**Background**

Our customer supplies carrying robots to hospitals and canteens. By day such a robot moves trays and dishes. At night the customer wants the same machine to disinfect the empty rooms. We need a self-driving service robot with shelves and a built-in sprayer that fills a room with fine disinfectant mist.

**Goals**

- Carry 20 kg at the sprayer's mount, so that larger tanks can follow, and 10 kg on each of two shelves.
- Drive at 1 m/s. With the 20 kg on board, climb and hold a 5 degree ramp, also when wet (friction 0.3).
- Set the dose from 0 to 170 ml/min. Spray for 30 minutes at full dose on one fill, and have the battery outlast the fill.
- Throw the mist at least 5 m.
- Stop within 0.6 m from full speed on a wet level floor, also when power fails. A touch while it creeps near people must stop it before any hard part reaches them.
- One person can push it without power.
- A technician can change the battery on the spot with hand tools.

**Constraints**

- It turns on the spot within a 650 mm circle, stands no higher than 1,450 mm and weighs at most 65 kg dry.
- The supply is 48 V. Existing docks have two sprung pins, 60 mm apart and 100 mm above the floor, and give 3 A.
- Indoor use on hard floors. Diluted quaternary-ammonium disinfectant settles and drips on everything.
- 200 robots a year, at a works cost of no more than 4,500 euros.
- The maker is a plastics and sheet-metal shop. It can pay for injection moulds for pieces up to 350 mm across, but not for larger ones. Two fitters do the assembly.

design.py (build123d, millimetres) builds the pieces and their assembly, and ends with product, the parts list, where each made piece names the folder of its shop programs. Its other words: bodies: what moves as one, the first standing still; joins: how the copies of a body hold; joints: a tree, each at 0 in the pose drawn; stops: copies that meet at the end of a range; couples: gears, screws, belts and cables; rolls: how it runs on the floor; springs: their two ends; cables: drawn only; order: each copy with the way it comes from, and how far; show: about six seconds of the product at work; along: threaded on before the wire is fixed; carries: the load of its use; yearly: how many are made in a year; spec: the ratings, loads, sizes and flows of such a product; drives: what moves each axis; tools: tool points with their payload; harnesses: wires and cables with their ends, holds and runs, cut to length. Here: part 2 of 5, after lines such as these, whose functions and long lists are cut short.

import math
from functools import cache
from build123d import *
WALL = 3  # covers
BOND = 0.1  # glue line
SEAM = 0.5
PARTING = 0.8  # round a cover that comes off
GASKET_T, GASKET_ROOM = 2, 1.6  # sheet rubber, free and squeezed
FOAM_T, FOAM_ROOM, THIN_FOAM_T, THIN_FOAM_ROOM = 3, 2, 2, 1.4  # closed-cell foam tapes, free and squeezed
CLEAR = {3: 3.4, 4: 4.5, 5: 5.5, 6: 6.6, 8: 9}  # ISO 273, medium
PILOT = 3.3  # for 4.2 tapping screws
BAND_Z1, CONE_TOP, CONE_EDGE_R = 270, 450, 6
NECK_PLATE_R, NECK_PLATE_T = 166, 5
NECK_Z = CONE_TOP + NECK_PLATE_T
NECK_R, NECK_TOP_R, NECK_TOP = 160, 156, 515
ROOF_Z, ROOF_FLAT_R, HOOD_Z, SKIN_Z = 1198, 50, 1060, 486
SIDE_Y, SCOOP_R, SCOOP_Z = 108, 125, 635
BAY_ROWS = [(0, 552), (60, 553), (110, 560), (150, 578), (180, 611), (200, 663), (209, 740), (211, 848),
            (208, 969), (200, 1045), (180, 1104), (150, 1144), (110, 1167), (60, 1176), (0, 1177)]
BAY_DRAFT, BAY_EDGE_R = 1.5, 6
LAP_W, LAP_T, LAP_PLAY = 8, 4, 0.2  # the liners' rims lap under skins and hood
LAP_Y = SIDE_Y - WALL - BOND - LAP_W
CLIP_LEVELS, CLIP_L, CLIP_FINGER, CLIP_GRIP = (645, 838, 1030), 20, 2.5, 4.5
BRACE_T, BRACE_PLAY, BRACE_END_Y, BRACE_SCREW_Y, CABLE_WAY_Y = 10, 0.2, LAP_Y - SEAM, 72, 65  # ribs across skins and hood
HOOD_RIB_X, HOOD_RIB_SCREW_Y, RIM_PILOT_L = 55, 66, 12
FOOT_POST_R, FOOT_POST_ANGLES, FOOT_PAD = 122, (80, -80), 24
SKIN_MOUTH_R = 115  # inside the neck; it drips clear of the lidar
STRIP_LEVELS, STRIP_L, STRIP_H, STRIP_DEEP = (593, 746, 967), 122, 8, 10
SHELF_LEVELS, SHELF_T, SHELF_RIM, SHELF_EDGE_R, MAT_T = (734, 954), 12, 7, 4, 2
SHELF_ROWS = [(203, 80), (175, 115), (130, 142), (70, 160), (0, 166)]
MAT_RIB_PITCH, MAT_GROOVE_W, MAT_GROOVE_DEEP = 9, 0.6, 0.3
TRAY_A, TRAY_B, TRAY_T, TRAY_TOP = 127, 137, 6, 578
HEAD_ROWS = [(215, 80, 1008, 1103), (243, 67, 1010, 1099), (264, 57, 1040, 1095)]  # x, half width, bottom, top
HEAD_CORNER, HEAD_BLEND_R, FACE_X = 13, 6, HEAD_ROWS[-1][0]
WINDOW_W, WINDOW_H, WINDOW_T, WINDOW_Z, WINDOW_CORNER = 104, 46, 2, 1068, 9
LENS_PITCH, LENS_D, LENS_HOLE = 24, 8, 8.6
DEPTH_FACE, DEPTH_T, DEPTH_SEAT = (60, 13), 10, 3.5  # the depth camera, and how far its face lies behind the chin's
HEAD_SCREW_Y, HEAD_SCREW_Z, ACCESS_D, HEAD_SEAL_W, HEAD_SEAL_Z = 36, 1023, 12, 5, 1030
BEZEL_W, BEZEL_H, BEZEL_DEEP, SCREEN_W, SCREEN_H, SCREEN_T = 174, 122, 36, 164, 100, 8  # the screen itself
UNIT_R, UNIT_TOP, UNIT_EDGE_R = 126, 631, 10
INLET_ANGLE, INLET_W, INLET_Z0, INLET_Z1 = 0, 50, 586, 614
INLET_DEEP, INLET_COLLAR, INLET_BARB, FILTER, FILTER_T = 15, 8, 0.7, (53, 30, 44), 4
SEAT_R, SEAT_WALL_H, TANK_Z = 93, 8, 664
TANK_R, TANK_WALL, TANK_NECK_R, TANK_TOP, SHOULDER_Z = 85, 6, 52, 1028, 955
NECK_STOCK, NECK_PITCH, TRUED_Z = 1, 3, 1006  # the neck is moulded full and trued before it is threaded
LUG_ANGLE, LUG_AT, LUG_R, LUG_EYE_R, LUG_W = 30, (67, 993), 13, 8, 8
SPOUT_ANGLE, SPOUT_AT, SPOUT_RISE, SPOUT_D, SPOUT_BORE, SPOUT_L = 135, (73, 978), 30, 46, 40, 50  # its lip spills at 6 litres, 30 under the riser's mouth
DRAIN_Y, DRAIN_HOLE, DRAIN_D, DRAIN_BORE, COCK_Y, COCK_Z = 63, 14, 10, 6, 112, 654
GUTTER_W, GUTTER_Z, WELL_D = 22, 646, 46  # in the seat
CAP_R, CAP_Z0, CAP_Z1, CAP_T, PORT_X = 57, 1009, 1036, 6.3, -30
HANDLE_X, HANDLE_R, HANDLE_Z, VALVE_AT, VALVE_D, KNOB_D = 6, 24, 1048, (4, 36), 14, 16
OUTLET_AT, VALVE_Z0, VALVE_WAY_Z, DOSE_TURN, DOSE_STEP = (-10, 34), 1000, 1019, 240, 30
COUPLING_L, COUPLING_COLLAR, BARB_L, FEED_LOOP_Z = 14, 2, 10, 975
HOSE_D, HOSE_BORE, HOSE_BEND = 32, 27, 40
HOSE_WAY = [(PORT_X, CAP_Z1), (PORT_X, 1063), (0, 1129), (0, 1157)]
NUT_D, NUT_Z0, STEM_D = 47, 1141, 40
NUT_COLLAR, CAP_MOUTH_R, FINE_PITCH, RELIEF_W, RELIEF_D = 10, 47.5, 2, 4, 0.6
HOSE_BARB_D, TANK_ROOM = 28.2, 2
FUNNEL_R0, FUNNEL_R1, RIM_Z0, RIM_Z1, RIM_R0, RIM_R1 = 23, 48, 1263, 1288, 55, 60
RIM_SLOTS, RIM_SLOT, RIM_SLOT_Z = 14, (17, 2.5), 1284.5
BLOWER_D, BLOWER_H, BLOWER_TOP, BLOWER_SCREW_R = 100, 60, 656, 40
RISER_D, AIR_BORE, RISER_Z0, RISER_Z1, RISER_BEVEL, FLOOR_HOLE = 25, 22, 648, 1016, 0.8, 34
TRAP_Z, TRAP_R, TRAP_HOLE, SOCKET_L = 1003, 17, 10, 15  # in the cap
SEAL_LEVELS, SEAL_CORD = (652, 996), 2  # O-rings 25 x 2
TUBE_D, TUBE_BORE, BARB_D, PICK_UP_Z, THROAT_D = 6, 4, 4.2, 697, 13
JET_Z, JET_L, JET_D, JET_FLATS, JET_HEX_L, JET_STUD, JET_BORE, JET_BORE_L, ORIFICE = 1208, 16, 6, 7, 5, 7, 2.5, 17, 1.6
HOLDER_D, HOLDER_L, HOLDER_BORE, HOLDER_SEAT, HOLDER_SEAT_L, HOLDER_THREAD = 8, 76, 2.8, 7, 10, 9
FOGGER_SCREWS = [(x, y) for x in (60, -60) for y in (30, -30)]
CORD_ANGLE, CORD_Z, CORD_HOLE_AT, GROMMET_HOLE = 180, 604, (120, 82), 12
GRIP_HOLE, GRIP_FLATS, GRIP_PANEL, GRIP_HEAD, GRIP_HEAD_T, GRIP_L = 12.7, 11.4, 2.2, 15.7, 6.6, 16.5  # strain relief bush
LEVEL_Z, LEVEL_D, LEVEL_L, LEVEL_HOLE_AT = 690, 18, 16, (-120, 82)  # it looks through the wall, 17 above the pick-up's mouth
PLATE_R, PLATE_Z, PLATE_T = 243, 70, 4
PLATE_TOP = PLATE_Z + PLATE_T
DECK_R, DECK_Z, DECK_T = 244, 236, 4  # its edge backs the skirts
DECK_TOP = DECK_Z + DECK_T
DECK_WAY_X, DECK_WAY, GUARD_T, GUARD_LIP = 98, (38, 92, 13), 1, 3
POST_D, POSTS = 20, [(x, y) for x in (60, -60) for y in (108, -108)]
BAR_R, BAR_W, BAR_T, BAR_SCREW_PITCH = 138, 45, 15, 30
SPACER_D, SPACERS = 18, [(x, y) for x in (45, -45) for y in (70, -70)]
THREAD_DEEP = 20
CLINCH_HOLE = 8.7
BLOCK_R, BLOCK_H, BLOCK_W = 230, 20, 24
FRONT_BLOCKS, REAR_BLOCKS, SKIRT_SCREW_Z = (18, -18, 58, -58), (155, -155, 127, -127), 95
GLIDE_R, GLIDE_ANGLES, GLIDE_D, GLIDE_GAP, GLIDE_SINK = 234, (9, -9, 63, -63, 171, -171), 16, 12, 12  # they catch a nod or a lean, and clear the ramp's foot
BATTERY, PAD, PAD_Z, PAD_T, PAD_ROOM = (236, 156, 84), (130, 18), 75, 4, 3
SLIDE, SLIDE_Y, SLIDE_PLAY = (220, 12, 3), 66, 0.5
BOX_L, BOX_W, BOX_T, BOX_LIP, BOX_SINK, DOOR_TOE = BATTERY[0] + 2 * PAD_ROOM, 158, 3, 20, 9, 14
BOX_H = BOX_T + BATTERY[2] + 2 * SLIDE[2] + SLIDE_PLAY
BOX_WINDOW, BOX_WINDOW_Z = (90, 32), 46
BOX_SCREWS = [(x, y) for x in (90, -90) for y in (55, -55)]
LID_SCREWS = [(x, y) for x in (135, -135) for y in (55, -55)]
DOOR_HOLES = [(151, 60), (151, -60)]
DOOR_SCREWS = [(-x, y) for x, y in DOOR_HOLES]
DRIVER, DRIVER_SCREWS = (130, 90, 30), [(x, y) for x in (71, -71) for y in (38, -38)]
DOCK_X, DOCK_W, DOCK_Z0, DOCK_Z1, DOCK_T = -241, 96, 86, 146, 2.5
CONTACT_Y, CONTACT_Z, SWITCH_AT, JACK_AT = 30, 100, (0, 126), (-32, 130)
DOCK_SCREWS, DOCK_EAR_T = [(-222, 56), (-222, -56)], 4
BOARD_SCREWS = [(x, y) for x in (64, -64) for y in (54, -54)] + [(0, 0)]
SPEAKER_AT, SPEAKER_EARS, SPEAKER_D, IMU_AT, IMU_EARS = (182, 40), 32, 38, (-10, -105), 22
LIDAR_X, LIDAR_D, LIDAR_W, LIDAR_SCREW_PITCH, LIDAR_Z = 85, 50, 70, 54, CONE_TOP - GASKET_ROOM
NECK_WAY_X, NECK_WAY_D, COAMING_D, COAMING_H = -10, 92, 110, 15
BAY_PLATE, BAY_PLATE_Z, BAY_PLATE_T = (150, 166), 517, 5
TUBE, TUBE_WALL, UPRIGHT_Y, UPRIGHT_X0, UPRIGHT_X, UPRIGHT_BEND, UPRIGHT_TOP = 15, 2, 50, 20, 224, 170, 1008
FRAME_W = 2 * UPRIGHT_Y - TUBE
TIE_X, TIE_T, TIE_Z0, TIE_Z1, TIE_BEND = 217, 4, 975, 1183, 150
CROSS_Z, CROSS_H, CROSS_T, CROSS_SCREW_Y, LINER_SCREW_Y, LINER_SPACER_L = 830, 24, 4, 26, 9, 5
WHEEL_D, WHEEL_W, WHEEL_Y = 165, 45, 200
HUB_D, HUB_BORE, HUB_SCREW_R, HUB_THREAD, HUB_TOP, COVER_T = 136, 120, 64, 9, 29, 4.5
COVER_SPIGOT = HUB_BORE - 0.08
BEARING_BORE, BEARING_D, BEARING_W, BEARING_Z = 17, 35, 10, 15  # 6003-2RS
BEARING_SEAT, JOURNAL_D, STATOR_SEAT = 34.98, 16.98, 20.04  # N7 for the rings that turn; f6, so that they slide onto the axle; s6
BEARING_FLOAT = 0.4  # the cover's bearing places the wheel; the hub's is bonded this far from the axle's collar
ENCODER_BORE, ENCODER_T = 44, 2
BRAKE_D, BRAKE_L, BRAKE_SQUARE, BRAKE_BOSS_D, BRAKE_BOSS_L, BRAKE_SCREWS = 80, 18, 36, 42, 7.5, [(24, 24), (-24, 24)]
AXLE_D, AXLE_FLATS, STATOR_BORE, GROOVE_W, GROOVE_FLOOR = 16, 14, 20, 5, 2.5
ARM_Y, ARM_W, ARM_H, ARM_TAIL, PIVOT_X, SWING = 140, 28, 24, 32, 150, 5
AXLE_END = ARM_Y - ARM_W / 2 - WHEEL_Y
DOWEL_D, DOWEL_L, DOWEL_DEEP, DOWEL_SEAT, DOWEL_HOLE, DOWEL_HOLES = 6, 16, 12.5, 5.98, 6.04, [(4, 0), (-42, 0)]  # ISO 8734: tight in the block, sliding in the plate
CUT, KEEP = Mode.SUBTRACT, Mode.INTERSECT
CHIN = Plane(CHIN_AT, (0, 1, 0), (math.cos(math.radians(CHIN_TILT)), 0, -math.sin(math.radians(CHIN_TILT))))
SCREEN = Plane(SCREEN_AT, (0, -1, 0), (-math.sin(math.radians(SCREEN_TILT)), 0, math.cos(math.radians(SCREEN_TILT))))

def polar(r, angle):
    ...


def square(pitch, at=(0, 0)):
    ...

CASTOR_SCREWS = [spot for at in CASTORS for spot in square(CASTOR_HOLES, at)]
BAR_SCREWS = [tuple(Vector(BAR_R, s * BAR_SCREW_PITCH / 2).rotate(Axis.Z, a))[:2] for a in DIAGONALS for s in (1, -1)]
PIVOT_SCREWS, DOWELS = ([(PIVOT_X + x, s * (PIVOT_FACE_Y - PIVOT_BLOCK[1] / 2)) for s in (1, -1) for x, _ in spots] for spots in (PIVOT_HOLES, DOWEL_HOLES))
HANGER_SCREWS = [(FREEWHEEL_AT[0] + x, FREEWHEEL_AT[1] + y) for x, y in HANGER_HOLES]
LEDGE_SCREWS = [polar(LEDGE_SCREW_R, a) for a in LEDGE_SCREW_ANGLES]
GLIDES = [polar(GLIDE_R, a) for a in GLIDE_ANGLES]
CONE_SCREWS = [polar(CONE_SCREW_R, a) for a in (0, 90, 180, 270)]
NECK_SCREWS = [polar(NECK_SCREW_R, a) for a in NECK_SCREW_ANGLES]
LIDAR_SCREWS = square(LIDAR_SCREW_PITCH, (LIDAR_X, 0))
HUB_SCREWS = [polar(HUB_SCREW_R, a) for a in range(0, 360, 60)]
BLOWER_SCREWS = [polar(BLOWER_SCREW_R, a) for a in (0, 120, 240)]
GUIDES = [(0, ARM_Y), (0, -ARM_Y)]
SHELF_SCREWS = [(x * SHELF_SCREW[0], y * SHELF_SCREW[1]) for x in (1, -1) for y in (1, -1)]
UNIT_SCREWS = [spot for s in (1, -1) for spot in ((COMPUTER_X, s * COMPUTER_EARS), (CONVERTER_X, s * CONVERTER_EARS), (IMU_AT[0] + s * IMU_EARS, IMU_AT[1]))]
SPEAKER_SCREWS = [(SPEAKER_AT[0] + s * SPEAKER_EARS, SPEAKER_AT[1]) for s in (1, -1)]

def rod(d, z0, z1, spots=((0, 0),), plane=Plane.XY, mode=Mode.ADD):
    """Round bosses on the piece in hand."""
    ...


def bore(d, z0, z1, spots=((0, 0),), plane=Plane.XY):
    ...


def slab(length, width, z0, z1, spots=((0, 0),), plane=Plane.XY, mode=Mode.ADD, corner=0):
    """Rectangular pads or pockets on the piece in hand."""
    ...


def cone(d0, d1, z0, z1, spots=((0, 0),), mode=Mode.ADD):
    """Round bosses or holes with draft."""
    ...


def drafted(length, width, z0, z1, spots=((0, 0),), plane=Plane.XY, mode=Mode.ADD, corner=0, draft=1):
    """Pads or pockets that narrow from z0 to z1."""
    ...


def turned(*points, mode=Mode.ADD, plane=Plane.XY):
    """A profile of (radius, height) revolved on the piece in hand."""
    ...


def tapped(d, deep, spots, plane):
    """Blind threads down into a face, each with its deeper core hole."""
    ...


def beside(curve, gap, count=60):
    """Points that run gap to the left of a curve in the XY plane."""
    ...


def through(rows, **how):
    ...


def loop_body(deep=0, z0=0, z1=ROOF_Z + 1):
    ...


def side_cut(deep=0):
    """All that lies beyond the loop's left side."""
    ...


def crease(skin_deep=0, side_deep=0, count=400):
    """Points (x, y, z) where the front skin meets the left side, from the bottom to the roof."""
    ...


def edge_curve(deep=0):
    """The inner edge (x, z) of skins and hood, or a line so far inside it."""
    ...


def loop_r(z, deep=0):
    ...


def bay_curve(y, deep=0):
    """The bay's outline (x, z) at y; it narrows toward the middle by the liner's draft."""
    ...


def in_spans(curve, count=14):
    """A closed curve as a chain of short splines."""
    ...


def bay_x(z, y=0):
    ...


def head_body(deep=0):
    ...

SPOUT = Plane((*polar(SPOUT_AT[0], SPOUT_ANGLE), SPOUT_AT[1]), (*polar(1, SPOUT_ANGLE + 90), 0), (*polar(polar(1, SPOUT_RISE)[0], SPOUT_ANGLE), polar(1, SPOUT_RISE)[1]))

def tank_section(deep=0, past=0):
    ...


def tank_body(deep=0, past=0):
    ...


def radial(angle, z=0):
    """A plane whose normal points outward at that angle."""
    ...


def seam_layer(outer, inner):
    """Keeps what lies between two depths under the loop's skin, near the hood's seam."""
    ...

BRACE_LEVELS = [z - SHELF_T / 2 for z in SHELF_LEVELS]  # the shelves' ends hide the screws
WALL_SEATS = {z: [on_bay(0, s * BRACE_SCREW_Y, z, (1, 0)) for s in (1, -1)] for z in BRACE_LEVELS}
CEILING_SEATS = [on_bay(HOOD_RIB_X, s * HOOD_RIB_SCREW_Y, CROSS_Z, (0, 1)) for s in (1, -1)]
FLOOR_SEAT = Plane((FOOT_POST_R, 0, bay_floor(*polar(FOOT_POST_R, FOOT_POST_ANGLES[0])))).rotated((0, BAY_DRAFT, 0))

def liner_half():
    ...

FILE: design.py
def make_right_liner():
    with BuildPart() as liner:
        add(liner_half())
        mirror(about=Plane.XZ, mode=Mode.REPLACE)
    return liner.part


def make_bay_sealant():  # fills the liners' seam; its runs up the walls are left out
    with BuildPart() as bead:
        for deep, mode in ((WALL, Mode.ADD), (0, CUT)):
            extrude(Plane.XZ * Face(in_spans(bay_curve(0, deep))), PARTING / 2, both=True, mode=mode)
        slab(600, 10, SKIN_Z, STRIP_LEVELS[0] - STRIP_H / 2 - BOND, mode=KEEP)
    return bead.part


def make_skin_block():
    face = UPRIGHT_X - TUBE / 2 + CROSS_T
    with BuildPart() as block:
        slab(2 * CROSS_SCREW_Y + 14, CROSS_H, face + 20, 260, [(0, CROSS_Z)], Plane.YZ, corner=4)
        add(loop_body(WALL + BOND, CROSS_Z - 120, CROSS_Z + 120), mode=KEEP)
        rod(11, face, face + 20, [(s * CROSS_SCREW_Y, CROSS_Z) for s in (1, -1)], Plane.YZ)
        bore(PILOT, face, face + 16, [(s * CROSS_SCREW_Y, CROSS_Z) for s in (1, -1)], Plane.YZ)
    return block.part


def rim_band(outer, inner):
    """The band (x, z) between two depths inside the edge of skins and hood."""
    return Face(in_spans(edge_curve(outer), 26), [in_spans(edge_curve(inner), 26)])


@cache
def rim_ring(outer, inner):
    """That band, standing on the back of the left liner's rim."""
    with BuildPart() as ring:
        extrude(Plane.XZ * rim_band(outer, inner), 195, dir=(0, 1, 0))
        add(side_cut(WALL + BOND + LAP_W), mode=KEEP)
        add(side_cut(WALL + BOND), mode=CUT)
    return ring.part


def make_rim_lap():
    with BuildPart() as lap:
        with BuildSketch():
            add(rim_band(FOAM_ROOM, FOAM_ROOM + LAP_T))
            with Locations((SEAM, SCOOP_Z + SEAM)):
                Rectangle(300, ROOF_Z, align=Align.MIN, mode=KEEP)
        extrude(amount=LAP_W, dir=(0, 0, 1))
    return lap.part


@cache
def foot_plane(way):
    """The plane in which the rim's foot lies most nearly, ahead of the middle or behind it."""
    edge = [Vector(way * x, y, z) for x, y, z in crease(WALL, WALL + PARTING) if z < SCOOP_Z]
    chord, bulge = edge[-1] - edge[0], edge[len(edge) // 2] - edge[0]
    return Plane(edge[0], chord, chord.cross(bulge))


def foot_lap(way):
    with BuildPart() as quarter:
        add(rim_ring(FOAM_ROOM, FOAM_ROOM + LAP_T))
        slab(300, 600, SKIN_Z, SCOOP_Z - SEAM, [(way * (150 + SEAM), 0)], mode=KEEP)
    with BuildPart() as lap:
        add(foot_plane(way).location.inverse() * quarter.part)
    return lap.part


def make_foot_lap():
    return foot_lap(1)


def make_mirrored_foot_lap():
    return foot_lap(-1)


def on_edge(z):
    """A plane across the front skin's edge, with x pointing outward."""
    at = max(edge_curve().find_intersection_points(Axis((0, z, 0), (1, 0, 0))), key=lambda p: p.X)
    along = edge_curve().tangent_at(at)
    return Plane((at.X, 0, z), (along.Y, 0, -along.X), (along.X, 0, along.Y))


def make_rim_clip():  # bonded into a skin; the liner's lap slides in between its finger and the skin
    level, tip, heel = CLIP_LEVELS[1], LAP_Y + CLIP_GRIP, BRACE_END_Y - CLIP_L
    jaw = -FOAM_ROOM - LAP_T - LAP_PLAY
    back = jaw - CLIP_FINGER
    with BuildPart() as clip:
        with BuildSketch():
            Polygon((CLIP_L, heel), (CLIP_L, BRACE_END_Y), (jaw, BRACE_END_Y), (jaw, tip - 2), (jaw - 1, tip), (back, tip), (back, heel + CLIP_L / 2), (0, heel), align=None)
            with Locations((-on_edge(level).origin.X, 0)):
                Circle(loop_r(level, WALL + BOND), mode=KEEP)
        extrude(amount=LAP_W)
    return clip.part


def rib_seats(level):
    """The rim screws' seats, as a skin rib sees them."""
    return [Plane(Pos(0, 0, BRACE_T / 2 - level) * seat.location) for seat in WALL_SEATS[level]]


def skin_rib(level):
    """Bonded across a skin. It straddles the uprights and takes a screw from each liner, so that a hand on the rim bears on the frame."""
    faces = (level - BRACE_T / 2, level + BRACE_T / 2)
    x, y = UPRIGHT_X + TUBE / 2 + BRACE_PLAY, UPRIGHT_Y + TUBE / 2 + BRACE_PLAY
    pad = [(max(bay_x(z, side) for z in faces) + WALL + BOND, side) for side in (CABLE_WAY_Y, BRACE_END_Y)]
    half = [(x + 4, y - TUBE), (x, y - TUBE + 5), (x, y), (UPRIGHT_X + 2, y), (UPRIGHT_X, y + 1), (UPRIGHT_X, CABLE_WAY_Y), *pad, (260, BRACE_END_Y)]
    with BuildPart() as rib:
        with BuildSketch():
            Polygon(*half[::-1], *[(u, -v) for u, v in half], align=None)
            Circle(min(loop_r(z, WALL + BOND) for z in faces), mode=KEEP)
        extrude(amount=BRACE_T)
        for seat in rib_seats(level):
            bore(PILOT, -WALL - RIM_PILOT_L, 0, plane=seat)
    return rib.part


def make_lower_rib():
    return skin_rib(BRACE_LEVELS[0])


def make_upper_rib():
    return skin_rib(BRACE_LEVELS[1])


def make_hood_rib():  # straddles the roof tie and takes a screw from each liner
    with BuildPart() as rib:
        slab(BRACE_T, 2 * BRACE_END_Y, ROOF_Z - 40, ROOF_Z, [(HOOD_RIB_X, 0)])
        add(loop_body(WALL + BOND, HOOD_Z - 40), mode=KEEP)
        slab(BRACE_T, FRAME_W + 2 * BRACE_PLAY, ROOF_Z - 40, TIE_Z1 + TIE_T, [(HOOD_RIB_X, 0)], mode=CUT)
        for seat in CEILING_SEATS:
            split(bisect_by=seat.offset(-WALL - BOND), keep=Keep.BOTTOM)
            bore(PILOT, -WALL - RIM_PILOT_L, 0, plane=seat)
    return rib.part


def make_foot_post():  # bonded into a skin's foot; the liner's floor is screwed down on it, under the tray
    with BuildPart() as post:
        slab(FOOT_PAD, FOOT_PAD, SKIN_Z, NECK_TOP, [(SKIN_MOUTH_R + 1 + FOOT_PAD / 2, 0)], corner=4)
        add(loop_body(2 * WALL, 0, SCOOP_Z), mode=CUT)
        rod(BRACE_T, SKIN_Z - FLOOR_SEAT.origin.Z, -WALL - BOND, plane=FLOOR_SEAT)
        with BuildSketch(Plane.XZ):
            Polygon((FOOT_POST_R, SKIN_Z), (FOOT_POST_R + FOOT_PAD - 2, SKIN_Z), (FOOT_POST_R, FLOOR_SEAT.origin.Z - 2 * WALL), align=None)
        extrude(amount=WALL / 2, both=True)
        add(loop_body(WALL + BOND, 0, SCOOP_Z), mode=KEEP)
        bore(PILOT, -WALL - RIM_PILOT_L, 0, plane=FLOOR_SEAT)
    return post.part


def make_sensor_strip():  # a dark window with no sensor behind it
    with BuildPart() as strip:
        slab(STRIP_L, STRIP_H, 0, STRIP_DEEP, corner=3)
    return strip.part


HEAD_SCREWS = [(s * HEAD_SCREW_Y, HEAD_SCREW_Z) for s in (1, -1)]


def head_blend():
    """Where the head's flanks run into the loop."""
    with BuildPart() as blend:
        for along in (-0.5, 1.6):
            x, half, z0, z1 = (a + along * (b - a) for a, b in zip(*HEAD_ROWS[:2]))
            with BuildSketch(Plane.YZ.offset(x)), Locations((0, (z0 + z1) / 2)):
                RectangleRounded(2 * (half - BOND), z1 - z0 - 2 * BOND, HEAD_CORNER)
        loft(ruled=True)
        add(loop_body(SEAM, HOOD_Z - 115, HOOD_Z + 90))
        skin = blend.faces().filter_by(GeomType.REVOLUTION)[0]
        fillet([e for e in skin.edges() if e.bounding_box().min.X > SIDE_Y], HEAD_BLEND_R)
        for plane in (CHIN, Plane.YZ.offset(HEAD_ROWS[1][0])):
            split(bisect_by=plane.offset(-BOND), keep=Keep.BOTTOM)
        slab(2 * SIDE_Y, 140, 180, FACE_X, [(0, HOOD_Z)], Plane.YZ, KEEP)
    return blend.part


def head_arch(inset, outer, inner):
    """A strip inside the head's rim, open below, between two depths under the loop's skin."""
    with BuildPart() as arch:
        add(head_body(inset))
        add(head_body(WALL + SEAM + HEAD_SEAL_W), mode=CUT)
        split(bisect_by=Plane.XY.offset(HEAD_SEAL_Z))
        seam_layer(outer, inner)
    return arch.part


def make_head_seal():
    return head_arch(WALL + SEAM, -THIN_FOAM_ROOM, THIN_FOAM_T - THIN_FOAM_ROOM)


def make_head():
    with BuildPart() as head:
        add(head_body())
        fillet(head.faces().sort_by(Axis.X)[-1].edges(), 2.5)
        add(head_blend())
        add(head_body(WALL), mode=CUT)
        add(loop_body(-BOND, HOOD_Z - 115, HOOD_Z + 90), mode=CUT)
        add(head_arch(WALL / 2, -THIN_FOAM_ROOM - 2, -THIN_FOAM_ROOM))  # carries the seal
        with BuildPart(mode=Mode.PRIVATE) as bosses:
            rod(9, TIE_X + TIE_T, FACE_X, HEAD_SCREWS, Plane.YZ)
            add(head_body(WALL / 2), mode=KEEP)
        add(bosses.part)
        bore(PILOT, TIE_X + TIE_T, TIE_X + TIE_T + 15, HEAD_SCREWS, Plane.YZ)
        slab(WINDOW_W + 0.4, WINDOW_H + 0.4, FACE_X - WINDOW_T, FACE_X, [(0, WINDOW_Z)], Plane.YZ, CUT, WINDOW_CORNER + 0.2)
        slab(WINDOW_W - 24, WINDOW_H - 14, FACE_X - 6, FACE_X, [(0, WINDOW_Z)], Plane.YZ, CUT, 3)
        slab(*DEPTH_FACE, -DEPTH_SEAT, -WALL / 2, plane=CHIN, corner=2)  # the depth camera is bonded to it
        bore(LENS_HOLE, -5, 1, [(k * LENS_PITCH, 0) for k in (-1, 0, 1)], CHIN)
    return head.part


def make_head_window():
    with BuildPart() as window:
        slab(WINDOW_W, WINDOW_H, 0, WINDOW_T, corner=WINDOW_CORNER)
    return window.part


@cache
def screen_envelope():
    with BuildPart() as body:
        drafted(BEZEL_W, BEZEL_H, -BEZEL_DEEP, 0, corner=8, draft=0.55)
        fillet(body.faces().sort_by(Axis.Z)[-1].edges(), 2.5)
        drafted(SCREEN_W + 0.8, SCREEN_H + 0.8, 0, -SCREEN_T, mode=CUT, corner=3)
    return body.part


def under_hood():
    """The room under the hood, as the screen housing sees it."""
    with BuildPart() as room:
        add(SCREEN.location.inverse() * loop_body(WALL + 1, HOOD_Z - 40))
        slab(900, 900, -SCREEN_T - WALL, 100, mode=CUT)
    return room.part


def make_screen_housing():
    with BuildPart() as housing:
        add(screen_envelope())
        add(under_hood(), mode=CUT)
        with BuildPart(mode=Mode.PRIVATE) as hollow:
            drafted(BEZEL_W - 2 * WALL, BEZEL_H - 2 * WALL, -BEZEL_DEEP, -WALL, corner=5, draft=0.55)
            drafted(BEZEL_W, SCREEN_H + 6, 0, -SCREEN_T - WALL, mode=CUT)
        add(hollow.part, mode=CUT)
        slab(SCREEN_W - 12, SCREEN_H - 12, -20, 0, mode=CUT, corner=3)
    return housing.part


def shelf_outline(deep=0):
    flank = through([*SHELF_ROWS, *[(-x, y) for x, y in SHELF_ROWS[-2::-1]]])
    with BuildSketch() as outline:
        with BuildLine():
            left = Spline(*beside(flank, deep, 24))
            right = Spline(*[(x, -y) for x, y in beside(flank, deep, 24)])
            Line(left @ 0, right @ 0)
            Line(left @ 1, right @ 1)
        make_face()
        fillet(outline.vertices(), 25 - deep)
    return outline.sketch


def make_shelf():  # two of these close round the tank; their seam lies under the mat
    with BuildPart() as shelf:
        extrude(shelf_outline(), SHELF_T, dir=(0, 0, -1))
        fillet(shelf.edges().group_by(Axis.Z)[-1], SHELF_EDGE_R)
        extrude(shelf_outline(SHELF_RIM), MAT_T, dir=(0, 0, -1), mode=CUT)
        bore(2 * (TANK_R + TANK_ROOM), -SHELF_T, 0)
        split(bisect_by=Plane.XZ.offset(-SEAM / 2), keep=Keep.BOTTOM)
        with Locations(*[(x, y, -MAT_T) for x, y in SHELF_SCREWS[::2]]):
            CounterSinkHole(CLEAR[5] / 2, 5.6, counter_sink_angle=90)  # ISO 10642 M5
    return shelf.part


MAT_GROOVES = [(0, k * MAT_RIB_PITCH) for k in range(-17, 18)]


def make_mat():
    with BuildPart() as mat:
        extrude(shelf_outline(SHELF_RIM + SEAM), MAT_T, dir=(0, 0, 1))
        bore(2 * TANK_R + 1, 0, MAT_T)
        slab(1, 200, 0, MAT_T, [(0, 100)], mode=CUT)  # slit, to open round the tank
        slab(2 * SHELF_ROWS[0][0], MAT_GROOVE_W, MAT_T - MAT_GROOVE_DEEP, MAT_T, MAT_GROOVES, mode=CUT)
    return mat.part


def make_bay_tray():
    with BuildPart() as tray:
        with BuildSketch():
            Ellipse(TRAY_A, TRAY_B)
        extrude(amount=TRAY_T)
        bore(CLEAR[5], 0, TRAY_T, FOGGER_SCREWS)
    return tray.part


# ---------------------------------------------------------------- fogger


INLET, INLET_H = radial(INLET_ANGLE, (INLET_Z0 + INLET_Z1) / 2), INLET_Z1 - INLET_Z0
GRIP = radial(CORD_ANGLE, CORD_Z).offset(UNIT_R - WALL + GRIP_PANEL)


@cache
def unit_body(deep=0):
    with BuildPart() as body:
        cone(2 * (UNIT_R - deep) + 1, 2 * (UNIT_R - deep) - 1, TRAY_TOP, UNIT_TOP - deep)
        fillet(body.faces().sort_by(Axis.Z)[-1].edges(), UNIT_EDGE_R - deep)
        if not deep:
            cone(2 * UNIT_R + 2.2, 2 * UNIT_R + 2, TRAY_TOP, TRAY_TOP + 2.5)
            bore(2 * SEAT_R + 0.6, UNIT_TOP - 1, UNIT_TOP)  # locates the seat
    return body.part


@cache
def housing_moulding():
    with BuildPart() as housing:
        add(unit_body())
        add(unit_body(WALL), mode=CUT)
        cone(10.4, 11.4, TRAY_TOP, UNIT_TOP - 2, FOGGER_SCREWS)
        cone(CLEAR[5] + 0.8, CLEAR[5] - 0.2, TRAY_TOP, UNIT_TOP, FOGGER_SCREWS, CUT)
        bore(BLOWER_D + 6, TRAY_TOP, UNIT_TOP)
    return housing.part


def housing_openings():
    """What the two side cores take out: the air inlet's window and the cord's hole."""
    with BuildPart() as window:
        drafted(INLET_W + 4.6, INLET_H + 4.6, UNIT_R + 30, UNIT_R - 8, plane=INLET, corner=6.3, draft=0.2)
    with BuildPart() as hole:
        rod(GRIP_HOLE, -5, 0, plane=GRIP)
        slab(GRIP_HOLE + 1, GRIP_FLATS, -5, 0, plane=GRIP, mode=KEEP)
        rod(GRIP_HEAD + 1.3, 0, 31, plane=GRIP)
    return window.part, hole.part


def make_blower_housing():
    with BuildPart() as housing:
        add(housing_moulding())
        add(housing_openings(), mode=CUT)
    return housing.part


GRILLE = INLET.offset(UNIT_R - INLET_DEEP)
FILTER_MOUTH = (FILTER[0] - 2 * FILTER_T, FILTER[1] - 2 * FILTER_T)


def make_air_inlet():
    """It snaps into the housing, and pulls out by its tab with the filter on its collar."""
    side = INLET_W / 2 + 2
    catch = math.sqrt((UNIT_R - WALL) ** 2 - side**2) - UNIT_R + INLET_DEEP
    with BuildPart() as inlet:
        slab(INLET_W + 7, INLET_H + 7, 0, INLET_DEEP + 3, plane=GRILLE, corner=7.5)
        add(unit_body(-BOND), rotation=(0, 0, 180), mode=CUT)
        slab(2 * side, INLET_H + 4, 0, INLET_DEEP + 3, plane=GRILLE, corner=6)
        add(unit_body(-1.3), rotation=(0, 0, 180), mode=KEEP)
        slab(INLET_W - 4, INLET_H, 2, INLET_DEEP + 3, plane=GRILLE, mode=CUT, corner=4)
        for more, mode in ((1.4, Mode.ADD), (-1, CUT)):
            slab(FILTER_MOUTH[0] + more, FILTER_MOUTH[1] + more, -INLET_COLLAR, 0, plane=GRILLE, mode=mode, corner=2 + more / 2)
        slab(5, INLET_H - 8, 0, 2, [(7 * k + 3.5, 0) for k in range(-3, 3)], GRILLE, CUT)
        slab(1.6, 14, 2, INLET_DEEP, plane=GRILLE)
        for s in (1, -1):  # a snap arm in a blind pocket of each side, so that no air passes the filter
            slab(2.4, 12, 1.5, catch + 1, [(s * (side - 1.2), 0)], GRILLE, CUT)
            with BuildSketch(Plane(GRILLE.origin, GRILLE.x_dir * s, -GRILLE.y_dir * s)):
                Polygon((side - 1.2, 0), (side, 0), (side, catch - 3), (side + INLET_BARB, catch - INLET_BARB), (side, catch), (side - 1.2, catch), align=None)
            extrude(amount=5, both=True)
    return inlet.part


def make_air_filter():  # the housing's bosses keep it on the collar
    with BuildPart() as sock:
        slab(*FILTER[:2], -FILTER[2], 0, corner=2 + FILTER_T)
        slab(*FILTER_MOUTH, FILTER_T - FILTER[2], 0, mode=CUT, corner=2)
    return sock.part


SEAT_Z0, SEAT_Z1, WELL_Z = UNIT_TOP - 1, TANK_Z + SEAT_WALL_H, BLOWER_TOP + GASKET_ROOM + WALL
LEVEL = radial(180, LEVEL_Z).offset(TANK_R + SEAM)


def gutter(more, top):
    """The well round the riser, and the gutter that leads leaks and the drain out of the seat; or the room that their walls take."""
    start = DRAIN_Y - 9 - more
    cone(WELL_D + 2 * more, WELL_D + 2 * more + 1, WELL_Z - more, top, mode=CUT)
    drafted(GUTTER_W + 2 * more - 1, DRAIN_Y, top, WELL_Z - more, [(0, DRAIN_Y / 2)], mode=CUT)
    drafted(GUTTER_W + 2 * more, 50, top, GUTTER_Z - more, [(0, start + 25)], mode=CUT)


@cache
def seat_envelope():
    with BuildPart() as body:
        turned((0, SEAT_Z0), (SEAT_R, SEAT_Z0), (SEAT_R - 0.7, SEAT_Z1 - 1), (SEAT_R - 1.7, SEAT_Z1), (SEAT_R - 3.4, SEAT_Z1), (SEAT_R - 3.6, TANK_Z), (0, TANK_Z))
        for angle in range(0, 360, 60):  # ribs that centre the tank
            drafted(5, 2.6, TANK_Z, SEAT_Z1 - 2, [(TANK_R + 3.2, 0)], Plane.XY.rotated((0, 0, angle)), draft=4)
        cone(9.6, 10.4, SEAT_Z0 + WALL, TANK_Z, FOGGER_SCREWS, mode=CUT)
        cone(8.8, 9, BLOWER_TOP + WALL, TANK_Z, BLOWER_SCREWS, mode=CUT)
        gutter(0, SEAT_Z1)
        with BuildPart(mode=Mode.PRIVATE) as tab:  # holds the level sensor
            top = LEVEL_Z + LEVEL_D - 3
            turned((SEAT_R - 3.6, TANK_Z), (SEAT_R - 0.7, SEAT_Z1 - 1), (SEAT_R - 1.1, top), (SEAT_R - 3, top), (SEAT_R - 3.4, SEAT_Z1))
            drafted(30, 2 * LEVEL_D, SEAT_Z1 - 1, top, [(-SEAT_R, 0)], mode=KEEP, draft=4)
        add(tab.part)
    return body.part


@cache
def seat_moulding():
    floor = TANK_Z - WALL
    with BuildPart() as seat:
        add(seat_envelope())
        with BuildPart(mode=Mode.PRIVATE) as hollow:
            cone(2 * (SEAT_R - WALL), 2 * (SEAT_R - WALL) - 1, SEAT_Z0, floor)
            cone(14.6, 15.4, SEAT_Z0, floor, FOGGER_SCREWS, mode=CUT)
            cone(13.8, 14, BLOWER_TOP, floor, BLOWER_SCREWS, mode=CUT)
            for angle in (0, 60, 120):
                drafted(2 * SEAT_R, 2, floor, BLOWER_TOP, plane=Plane.XY.rotated((0, 0, angle)), mode=CUT)
            gutter(WALL, floor)
        add(hollow.part, mode=CUT)
        for d, spots in ((RISER_D + 3, [(0, 0)]), (CLEAR[5], FOGGER_SCREWS), (CLEAR[4], BLOWER_SCREWS)):
            bore(d, SEAT_Z0, TANK_Z, spots)
        cone(WELL_D + 1, WELL_D, BLOWER_TOP, WELL_Z - WALL, mode=CUT)
    return seat.part


def make_tank_seat():
    with BuildPart() as seat:
        add(seat_moulding())
        bore(LEVEL_D + 0.2, 0, LEVEL_L, plane=LEVEL)
    return seat.part


def make_blower_gasket():  # under the seat's well
    return make_ring(RISER_D + 5, WELL_D, 0, GASKET_T)


def make_tank():
    with BuildPart() as tank:
        add(tank_body())
        add(tank_body(TANK_WALL, 1), mode=CUT)
        turned((TANK_NECK_R, TRUED_Z), (CAP_R, TRUED_Z), (CAP_R, TANK_TOP), (TANK_NECK_R, TANK_TOP), mode=CUT)  # M104 x 3
        for d, y in ((FLOOR_HOLE, 0), (DRAIN_HOLE, DRAIN_Y)):
            bore(d, TANK_Z, TANK_Z + TANK_WALL, [(0, y)])
        bore(SPOUT_BORE, -TANK_WALL - 2, 0, plane=SPOUT)
    return tank.part


def make_tank_lug():
    with BuildPart() as lug:
        with BuildSketch():
            Circle(LUG_R)
            Circle(LUG_EYE_R, mode=CUT)
            add(Pos(-LUG_AT[0], -LUG_AT[1]) * tank_section(), mode=CUT)
        extrude(amount=LUG_W)
    return lug.part


def make_riser():
    with BuildPart() as riser:
        rod(RISER_D, 0, RISER_Z1 - RISER_Z0)
        chamfer(riser.edges().filter_by(GeomType.CIRCLE), RISER_BEVEL)
        bore(AIR_BORE, 0, RISER_Z1 - RISER_Z0)
    return riser.part


def seal_groove(z):
    bore(RISER_D + 1.6 * SEAL_CORD, z - 0.7 * SEAL_CORD, z + 0.7 * SEAL_CORD)


def trap_outline(more):
    """Round the riser and the hose's port."""
    r, lean = AIR_BORE / 2 + more, 90 + math.degrees(math.asin((TRAP_R - AIR_BORE / 2) / -PORT_X))
    with BuildSketch() as outline:
        with BuildLine():
            large, small = CenterArc((0, 0), TRAP_R + more, -lean, 2 * lean), CenterArc((PORT_X, 0), r, lean, 360 - 2 * lean)
            Line(large @ 1, small @ 0)
            Line(small @ 1, large @ 0)
        make_face()
    return outline.sketch


DIAL = Plane((*VALVE_AT, CAP_Z1)).rotated((0, 0, 270 - DOSE_TURN / 2))

def make_tank_cap():
    roof, mouth, socket = CAP_Z1 - CAP_T, TRAP_Z - SOCKET_L, RISER_D + 0.4
    with BuildPart() as cap:
        rod(2 * TANK_NECK_R - 4, roof, roof + WALL)
        rod(2 * CAP_MOUTH_R - 0.6, roof, CAP_Z1)
        rod(2 * TANK_NECK_R - 12, roof - 5, roof)  # a spigot that centres the gasket
        bore(2 * TANK_NECK_R - 18, roof - 5, roof)
        bore(VALVE_D + 8, roof - 5, roof, [VALVE_AT])
        with BuildSketch(Plane.YZ.offset(HANDLE_X)):
            with Locations((-4, HANDLE_Z - HANDLE_R)):
                SlotCenterToCenter(2 * HANDLE_R, 2 * HANDLE_R, rotation=90)
                SlotCenterToCenter(2 * HANDLE_R, 2 * HANDLE_R - 16, rotation=90, mode=CUT)
            Rectangle(200, 2 * (CAP_Z1 - 1), mode=CUT)
        extrude(amount=12)
        rod(HOSE_BORE, roof, CAP_Z1 + 9, [(PORT_X, 0)])
        cone(HOSE_BARB_D, HOSE_BORE - 1, CAP_Z1 + 9, CAP_Z1 + 16, [(PORT_X, 0)])
        # The trap: the riser stands 13 above its floor. What runs back from the funnel drops into the tank round the liquid tube,
        # by the hole that also lets the air press on the liquid
        rod(RISER_D + 9, mouth, TRAP_Z)
        for more, mode in ((WALL, Mode.ADD), (0, CUT)):
            extrude(Pos(0, 0, roof) * trap_outline(more), roof - TRAP_Z + more, dir=(0, 0, -1), mode=mode)
        bore(AIR_BORE, roof, CAP_Z1 + 16, [(PORT_X, 0)])
        bore(TRAP_HOLE, TRAP_Z - WALL, TRAP_Z, [(PORT_X, 0)])
        bore(socket, mouth, TRAP_Z)
        cone(socket + 3, socket, mouth, mouth + 3, mode=CUT)
        seal_groove(SEAL_LEVELS[1])
        bore(VALVE_D + 0.3, roof, CAP_Z1, [VALVE_AT])
        for turn in range(0, DOSE_TURN + 1, DOSE_STEP):  # the dose's scale
            slab(3, 0.8, -0.5, 0, [(KNOB_D / 2 + 4, 0)], DIAL.rotated((0, 0, turn)), CUT)
    return cap.part


def make_cap_ring():
    shoulder = CAP_Z1 - CAP_T + WALL
    with BuildPart() as ring:
        rod(2 * CAP_R, CAP_Z0, CAP_Z1)
        chamfer(ring.edges().sort_by(Axis.Z)[-1], 2.5)
        bore(2 * TANK_NECK_R, CAP_Z0, shoulder)  # M104 x 3
        bore(2 * TANK_NECK_R + RELIEF_D, shoulder - RELIEF_W, shoulder)
        bore(2 * CAP_MOUTH_R, shoulder, CAP_Z1)
    return ring.part


def make_cap_gasket():
    with BuildPart() as gasket:
        rod(2 * TANK_NECK_R - 3.5, 0, GASKET_T)
        bore(2 * TANK_NECK_R - 12, 0, GASKET_T)
    return gasket.part


def swept(way, d, hole):
    with BuildPart() as hose:
        with BuildLine(Plane.XZ) as path:
            FilletPolyline(*way, radius=HOSE_BEND)
        with BuildSketch(Plane((way[0][0], 0, way[0][1]))):
            Circle(d / 2)
            Circle(hole / 2, mode=CUT)
        sweep(path=path.line)
    return hose.part


def make_air_hose():
    return swept(HOSE_WAY, HOSE_D, HOSE_BORE)


TUBE_TOP, HOLDER_Z = VALVE_Z0 - COUPLING_COLLAR, JET_Z - HOLDER_L


def make_liquid_tube():  # from the dosing valve to the jet's holder; its loop gives the slack to lift the funnel
    start, down, up = Vector(*OUTLET_AT, TUBE_TOP), Vector(*OUTLET_AT, FEED_LOOP_Z), Vector(PORT_X, 0, FEED_LOOP_Z)
    with BuildPart() as tube:
        with BuildLine() as path:
            Line(start, down)
            TangentArc(down, up, tangent=(0, 0, -1))
            FilletPolyline(up, *[(x, 0, z - TUBE_D) for x, z in HOSE_WAY[1:-1]], (0, 0, HOLDER_Z + BARB_L), radius=HOSE_BEND)
        with BuildSketch(Plane(start)):
            Circle(TUBE_D / 2)
            Circle(TUBE_BORE / 2, mode=CUT)
        sweep(path=path.line)
    return tube.part


def make_funnel():
    hose_end, seat, hub, tip = HOSE_WAY[-1][1], ROOF_Z + GASKET_ROOM, JET_Z - HOLDER_SEAT_L, JET_Z + JET_L
    with BuildPart() as funnel:
        turned((AIR_BORE / 2, NUT_Z0 + 1), (HOSE_BORE / 2 - 0.5, NUT_Z0 + 1), (HOSE_BARB_D / 2, NUT_Z0 + 8), (HOSE_BORE / 2, NUT_Z0 + 8),
               (HOSE_BORE / 2, hose_end), (STEM_D / 2 - 1, hose_end),
               (STEM_D / 2, hose_end + 1), (STEM_D / 2, seat), (FUNNEL_R0, seat), (FUNNEL_R0 + 1, ROOF_Z + 10), (FUNNEL_R1, RIM_Z0),
               (FUNNEL_R1 - 1.5, RIM_Z0), (FUNNEL_R1 - 1.5, RIM_Z0 + 5), (FUNNEL_R1 - 4, RIM_Z0 + 5), (FUNNEL_R1 - 4, RIM_Z0), (FUNNEL_R0 + 4, tip),
               (THROAT_D / 2, tip), (THROAT_D / 2, tip - 4), (AIR_BORE / 2 + 2, tip - 14), (AIR_BORE / 2 + 2, hose_end + 10), (AIR_BORE / 2, hose_end))
        rod(HOLDER_SEAT + 6, hub, JET_Z - SEAM)  # the holder's hub on three swirl vanes
        with Locations((0, 0, hub + 4.75)), PolarLocations(10, 3):
            Box(10, 3, 8, rotation=(25, 0, 0))
        bore(HOLDER_SEAT + BOND, hub, JET_Z)
    return funnel.part


def make_funnel_rim():
    with BuildPart() as rim:
        turned((FUNNEL_R1 - 1.5 + BOND, RIM_Z0), (RIM_R0 - 1, RIM_Z0), (RIM_R0, RIM_Z0 + 1), (RIM_R1 - 2, RIM_Z1 - 5), (RIM_R1, RIM_Z1 - 4), (RIM_R1, RIM_Z1),
               (RIM_R1 - 4, RIM_Z1), (RIM_R0 - 3, RIM_Z0 + 5), (FUNNEL_R1 - 1.5 + BOND, RIM_Z0 + 5))
        with Locations((0, 0, RIM_SLOT_Z)), PolarLocations(RIM_R1 - 2, RIM_SLOTS):  # vents under the lip
            Box(10, *RIM_SLOT, mode=CUT)
    return rim.part


CEILING_Z = round(BAY_ROWS[-1][1] - SIDE_Y * math.tan(math.radians(BAY_DRAFT)), 1)
NUT_H = round(CEILING_Z - NUT_Z0, 1)


def make_funnel_nut():
    with BuildPart() as nut:
        rod(NUT_D, 0, NUT_H)
        chamfer(nut.edges().sort_by(Axis.Z)[0], 2)
        bore(STEM_D, NUT_COLLAR, NUT_H)  # M40 x 2
        bore(STEM_D + RELIEF_D, NUT_COLLAR, NUT_COLLAR + RELIEF_W)
        bore(HOSE_D + 0.2, 0, NUT_COLLAR)  # keeps the hose on its spigot
    return nut.part


BARB = [(1.8, 0), (2.4, 4), (BARB_D / 2, 4), (BARB_D / 2, BARB_L)]
HOLDER_TOP = [(HOLDER_D / 2, HOLDER_L - HOLDER_SEAT_L), (HOLDER_SEAT / 2, HOLDER_L - HOLDER_SEAT_L), (HOLDER_SEAT / 2, HOLDER_L - 0.3), (HOLDER_SEAT / 2 - 0.3, HOLDER_L)]
JET_NOSE = [(JET_D / 2, JET_HEX_L), (JET_D / 2, JET_L - 2), (JET_D / 2 - 1, JET_L)]
JET_TAIL = [(2, -JET_STUD), (2.5, 0.5 - JET_STUD), (2.5, -1.5), (1.95, -1.5), (1.95, 0)]  # M5, with its relief


def make_jet_holder():  # stays in the funnel; its barb stands out below, where fingers reach it
    with BuildPart() as holder:
        turned((0, 0), *BARB, (HOLDER_D / 2, BARB_L), *HOLDER_TOP, (0, HOLDER_L))
        tapped(5, HOLDER_THREAD, [(0, 0)], Plane.XY.offset(HOLDER_L))
        bore(HOLDER_BORE, 0, HOLDER_L)
    return holder.part


def make_jet():  # a 7 mm socket unscrews it from above, through the funnel's throat
    floor = JET_BORE_L - JET_STUD
    with BuildPart() as jet:
        turned((0, -JET_STUD), *JET_TAIL, *JET_NOSE, (0, JET_L))
        hexagon(JET_FLATS, 0, JET_HEX_L)
        turned((0, -JET_STUD), (JET_BORE / 2, -JET_STUD), (JET_BORE / 2, floor), (0, floor + 0.3 * JET_BORE), mode=CUT)
        bore(ORIFICE, 0, JET_L)
    return jet.part


# ---------------------------------------------------------------- chassis

FOOT_SCREWS = [polar(BLOCK_R, a) for a in FRONT_BLOCKS + REAR_BLOCKS]
PLATE_THREADS = LEDGE_SCREWS + BOX_SCREWS + DOOR_SCREWS + SPEAKER_SCREWS + DOCK_SCREWS + GLIDES
BUMPER_WAY, BUMPER_WAY_D = polar(205, -123), 16
DECK_WAYS = [(DECK_WAY_X, 0), (-DECK_WAY_X, 0)]
UNDERSIDE = Plane((0, 0, 0), (1, 0, 0), (0, 0, -1))


def make_bottom_plate():
    with BuildPart() as plate:
        with BuildSketch() as outline:
            Circle(PLATE_R)
            with GridLocations(0, 2 * (ARM_Y + ARM_W / 2 + 48), 1, 2):
                Rectangle(WHEEL_D + 13, 100, mode=CUT)
                Rectangle(2 * ARM_TAIL + 10, 200, mode=CUT)
            fillet(outline.vertices(), 4)
        extrude(amount=PLATE_T)
        for d, spots in ((CLEAR[8], POSTS), (CLEAR[6], PIVOT_SCREWS), (DOWEL_HOLE, DOWELS), (CLEAR[4], FOOT_SCREWS), (CLINCH_HOLE, CASTOR_SCREWS),
                         (4, PLATE_THREADS), (BUMPER_WAY_D, [BUMPER_WAY]), (SPEAKER_D, [SPEAKER_AT])):
            bore(d, 0, PLATE_T, spots)
    return plate.part


def make_glide():
    with BuildPart() as glide:
        rod(GLIDE_D, 0, PLATE_Z - GLIDE_GAP)
        chamfer(glide.edges().sort_by(Axis.Z)[0], 1)
        bore(CLEAR[4], 0, PLATE_Z - GLIDE_GAP)
        bore(8, 0, GLIDE_SINK)
    return glide.part


def make_deck():
    with BuildPart() as deck:
        rod(2 * DECK_R, 0, DECK_T)
        slab(*DECK_WAY[:2], 0, DECK_T, DECK_WAYS, mode=CUT, corner=DECK_WAY[2])
        for d, spots in ((CLEAR[8], POSTS), (CLEAR[6], BAR_SCREWS + GUIDES), (4, UNIT_SCREWS + HANGER_SCREWS), (3, BOARD_SCREWS)):
            bore(d, 0, DECK_T, spots)
    return deck.part


def make_neck_plate():
    with BuildPart() as plate:
        rod(2 * NECK_PLATE_R, 0, NECK_PLATE_T)
        for d, spots in ((CLEAR[8], SPACERS), (CLEAR[6], BAR_SCREWS), (CLEAR[4], NECK_SCREWS), (CLEAR[3], LIDAR_SCREWS), (4, CONE_SCREWS),
                         (LIDAR_D + 2, [(LIDAR_X, 0)]), (NECK_WAY_D, [(NECK_WAY_X, 0)])):
            bore(d, 0, NECK_PLATE_T, spots)
    return plate.part


def make_coaming():
    """Stands round the cable way, so that what drips on the neck plate leaves by the lidar's slot."""
    return make_ring(COAMING_D - 2 * WALL, COAMING_D, 0, COAMING_H)


def make_lidar_gasket():
    with BuildPart() as gasket:
        slab(LIDAR_W, LIDAR_W, 0, GASKET_T, corner=8)
        bore(LIDAR_D, 0, GASKET_T)
        bore(CLEAR[3], 0, GASKET_T, square(LIDAR_SCREW_PITCH))
    return gasket.part


def pillar(d, length):
    with BuildPart() as post:
        rod(d, 0, length)
        chamfer(post.edges().filter_by(GeomType.CIRCLE), 0.5)
        for end in (UNDERSIDE, Plane.XY.offset(length)):
            tapped(8, THREAD_DEEP, [(0, 0)], end)
    return post.part


def make_lower_post():
    return pillar(POST_D, DECK_Z - PLATE_TOP)


def make_neck_spacer():
    return pillar(SPACER_D, BAY_PLATE_Z - NECK_Z)


BAR_L, BAR_HOLES, M6_DEEP = CONE_TOP - DECK_TOP, [(0, BAR_SCREW_PITCH / 2), (0, -BAR_SCREW_PITCH / 2)], 15


def make_upper_post():
    with BuildPart() as post:
        slab(BAR_T, BAR_W, 0, BAR_L)
        for end in (UNDERSIDE, Plane.XY.offset(BAR_L)):
            tapped(6, M6_DEEP, BAR_HOLES, end)
    return post.part


def folded(points, thickness, radius, plane):
    """The section of a bent sheet, from the corners of its middle line."""
    with BuildLine() as middle:
        FilletPolyline(*points, radius=radius + thickness / 2)
    with BuildSketch(plane) as section:
        for edge in middle.edges():
            left, right = (beside(edge, s * thickness / 2, 2) for s in (1, -1))
            with BuildLine():
                for side in (left, right):
                    ThreePointArc(*side) if edge.geom_type == GeomType.CIRCLE else Line(side[0], side[2])
                Line(left[0], right[0])
                Line(left[2], right[2])
            make_face()
    return section.sketch


BOX_SIDE_H, BOX_END, BOX_RIM = 50, (BOX_L + BOX_T) / 2, BOX_L / 2 + BOX_T + BOX_LIP


def make_battery_box():
    t, x, y, top = BOX_T, BOX_END, (BOX_W + BOX_T) / 2, BOX_H - BOX_T / 2
    with BuildPart() as box:
        extrude(folded([(-BOX_RIM, top), (-x, top), (-x, t / 2), (BOX_L / 2 - 2 * t, t / 2)], t, t, Plane.XZ), BOX_W / 2 - 2 * t, both=True)
        extrude(folded([(-y, BOX_SIDE_H), (-y, t / 2), (y, t / 2), (y, BOX_SIDE_H)], t, t, Plane.YZ), BOX_L / 2 - 2 * t, both=True)
        with Locations(*[(*spot, t) for spot in BOX_SCREWS]):
            CounterSinkHole(CLEAR[4] / 2, BOX_SINK / 2, t, counter_sink_angle=90)  # ISO 10642 M4
        bore(3, BOX_H - t, BOX_H, LID_SCREWS[2:])
    return box.part


def make_battery_door():
    """With the rear skirt, the charging block and this off, the battery slides out backward by its strap."""
    t, top = BOX_T, BOX_H - BOX_T / 2
    with BuildPart() as door:
        extrude(folded([(BOX_RIM + DOOR_TOE, t / 2), (BOX_END, t / 2), (BOX_END, top), (BOX_RIM, top)], t, t, Plane.XZ), BOX_W / 2 - 2 * t, both=True)
        slab(*BOX_WINDOW, BOX_END - t, BOX_END + t, [(0, BOX_WINDOW_Z)], Plane.YZ, CUT, 6)
        bore(CLEAR[4], 0, t, DOOR_HOLES)
        bore(3, BOX_H - t, BOX_H, LID_SCREWS[:2])
    return door.part


def make_battery_lid():
    with BuildPart() as lid:
        slab(2 * BOX_RIM, BOX_W - 4 * BOX_T, 0, BOX_T, corner=5)
        bore(CLEAR[3], 0, BOX_T, LID_SCREWS)
        bore(3, 0, BOX_T, DRIVER_SCREWS)
    return lid.part


def make_battery_pad():
    with BuildPart() as pad:
        slab(*PAD, 0, PAD_T, corner=5)
    return pad.part


def make_slide_strip():
    with BuildPart() as strip:
        slab(*SLIDE[:2], 0, SLIDE[2], corner=5)
    return strip.part


def make_charging_block():
    back, middle, high = DOCK_SCREWS[0][0] + 7, [(0, (DOCK_Z0 + DOCK_Z1) / 2)], DOCK_Z1 - DOCK_Z0
    with BuildPart() as block:
        slab(DOCK_W, high, DOCK_X, back, middle, Plane.YZ, corner=6)
        slab(DOCK_W - 2 * WALL, high - 2 * WALL, DOCK_X + DOCK_T, back, middle, Plane.YZ, CUT, 3)
        slab(14, 12, PLATE_TOP, DOCK_Z0 + 7, [(x, math.copysign(DOCK_W / 2 - 6, y)) for x, y in DOCK_SCREWS])
        slab(14, 18, PLATE_TOP, PLATE_TOP + DOCK_EAR_T, DOCK_SCREWS)
        bore(CLEAR[4], PLATE_TOP, PLATE_TOP + DOCK_EAR_T, DOCK_SCREWS)
        for d, spots in ((23, [SWITCH_AT]), (8.2, [JACK_AT]), (5.2, [(s * CONTACT_Y, CONTACT_Z) for s in (1, -1)])):
            bore(d, DOCK_X, DOCK_X + DOCK_T, spots, Plane.YZ)
    return block.part


CONTACT_D, CONTACT_H, CONTACT_L, NUT_M5, LUG_T = 18, 11, 14, 4.7, 0.8


def make_charging_contact():
    r = CONTACT_D / 2
    with BuildPart() as contact:
        turned((0, -CONTACT_H), (r - 1, -CONTACT_H), (r, 1 - CONTACT_H), (r, 0), (1.9, 0), (1.9, 2), (2.5, 2), (2.5, CONTACT_L - 0.6), (1.9, CONTACT_L), (0, CONTACT_L))
    return contact.part


# ---------------------------------------------------------------- drive units

AXLE_TIP, FLATS_END, STATOR_HALF, GROOVE_END = BEARING_Z + BEARING_W, AXLE_END + ARM_W, 10, 6
AXLE_COLLAR = BEARING_Z - BEARING_FLOAT
AXLE_PROFILE = [(AXLE_D / 2 - 0.5, AXLE_END), (AXLE_D / 2, AXLE_END + 0.5), (AXLE_D / 2, FLATS_END + 1), (JOURNAL_D / 2, FLATS_END + 2), (JOURNAL_D / 2, -BEARING_Z),
                (STATOR_SEAT / 2 - 0.5, -BEARING_Z), (STATOR_SEAT / 2, 0.5 - BEARING_Z), (STATOR_SEAT / 2, STATOR_HALF), (11, STATOR_HALF), (11, AXLE_COLLAR),
                (JOURNAL_D / 2, AXLE_COLLAR), (JOURNAL_D / 2, AXLE_TIP - 0.5), (JOURNAL_D / 2 - 0.5, AXLE_TIP)]
HUB_FACE = -WHEEL_W / 2
HUB_INSIDE = [(HUB_BORE / 2 + 0.5, HUB_FACE), (HUB_BORE / 2, HUB_FACE + 0.5), (HUB_BORE / 2, BEARING_Z), (BEARING_SEAT / 2 + 0.5, BEARING_Z), (BEARING_SEAT / 2, BEARING_Z + 0.5),
              (BEARING_SEAT / 2, AXLE_TIP), (15, AXLE_TIP), (15, AXLE_TIP + 1)]
COVER_BACK, PILOT_TOP = HUB_FACE - COVER_T, 1.5 - BEARING_Z
BOSS_END = COVER_BACK - BRAKE_BOSS_L
COVER_OUTSIDE = [(ENCODER_BORE / 2 - 0.33, PILOT_TOP), (ENCODER_BORE / 2 - 0.03, PILOT_TOP - 0.3), (ENCODER_BORE / 2 - 0.03, -BEARING_Z),  # centres the encoder's ring
                 (COVER_SPIGOT / 2 - 0.5, -BEARING_Z), (COVER_SPIGOT / 2, -BEARING_Z - 0.5), (COVER_SPIGOT / 2, HUB_FACE)]
COVER_BOSS = [(BRAKE_BOSS_D / 2 - 1, BOSS_END), (BRAKE_BOSS_D / 2, BOSS_END + 1), (BRAKE_BOSS_D / 2, COVER_BACK)]
COVER_INSIDE = [(BEARING_SEAT / 2 + 0.5, PILOT_TOP), (BEARING_SEAT / 2, PILOT_TOP - 0.5), (BEARING_SEAT / 2, -AXLE_TIP), (15, -AXLE_TIP), (15, BOSS_END)]
BRAKE_HOLES = [(x, z - AXLE_FLATS / 2) for x, z in BRAKE_SCREWS]  # in the arm


def make_axle():
    with BuildPart() as axle:
        turned((0, AXLE_END), *AXLE_PROFILE, (0, AXLE_TIP))
        slab(AXLE_D, 4, AXLE_END, FLATS_END, [(0, s * (AXLE_FLATS / 2 + 2)) for s in (1, -1)], mode=CUT)
        for s in (1, -1):  # keyways for the stator, which also lead its cables under the bearing
            with BuildSketch(Plane.YZ.offset(s * GROOVE_FLOOR)):
                SlotCenterPoint((0, AXLE_END), (0, GROOVE_END), GROOVE_W)
            extrude(amount=s * AXLE_D, mode=CUT)
    return axle.part


def make_hub():
    with BuildPart() as hub:
        turned((0, HUB_TOP), (HUB_D / 2 - 1, HUB_TOP), (HUB_D / 2, HUB_TOP - 1), (HUB_D / 2, HUB_FACE), *HUB_INSIDE, (0, AXLE_TIP + 1))
        tapped(3, HUB_THREAD, HUB_SCREWS, UNDERSIDE.offset(-HUB_FACE))
    return hub.part
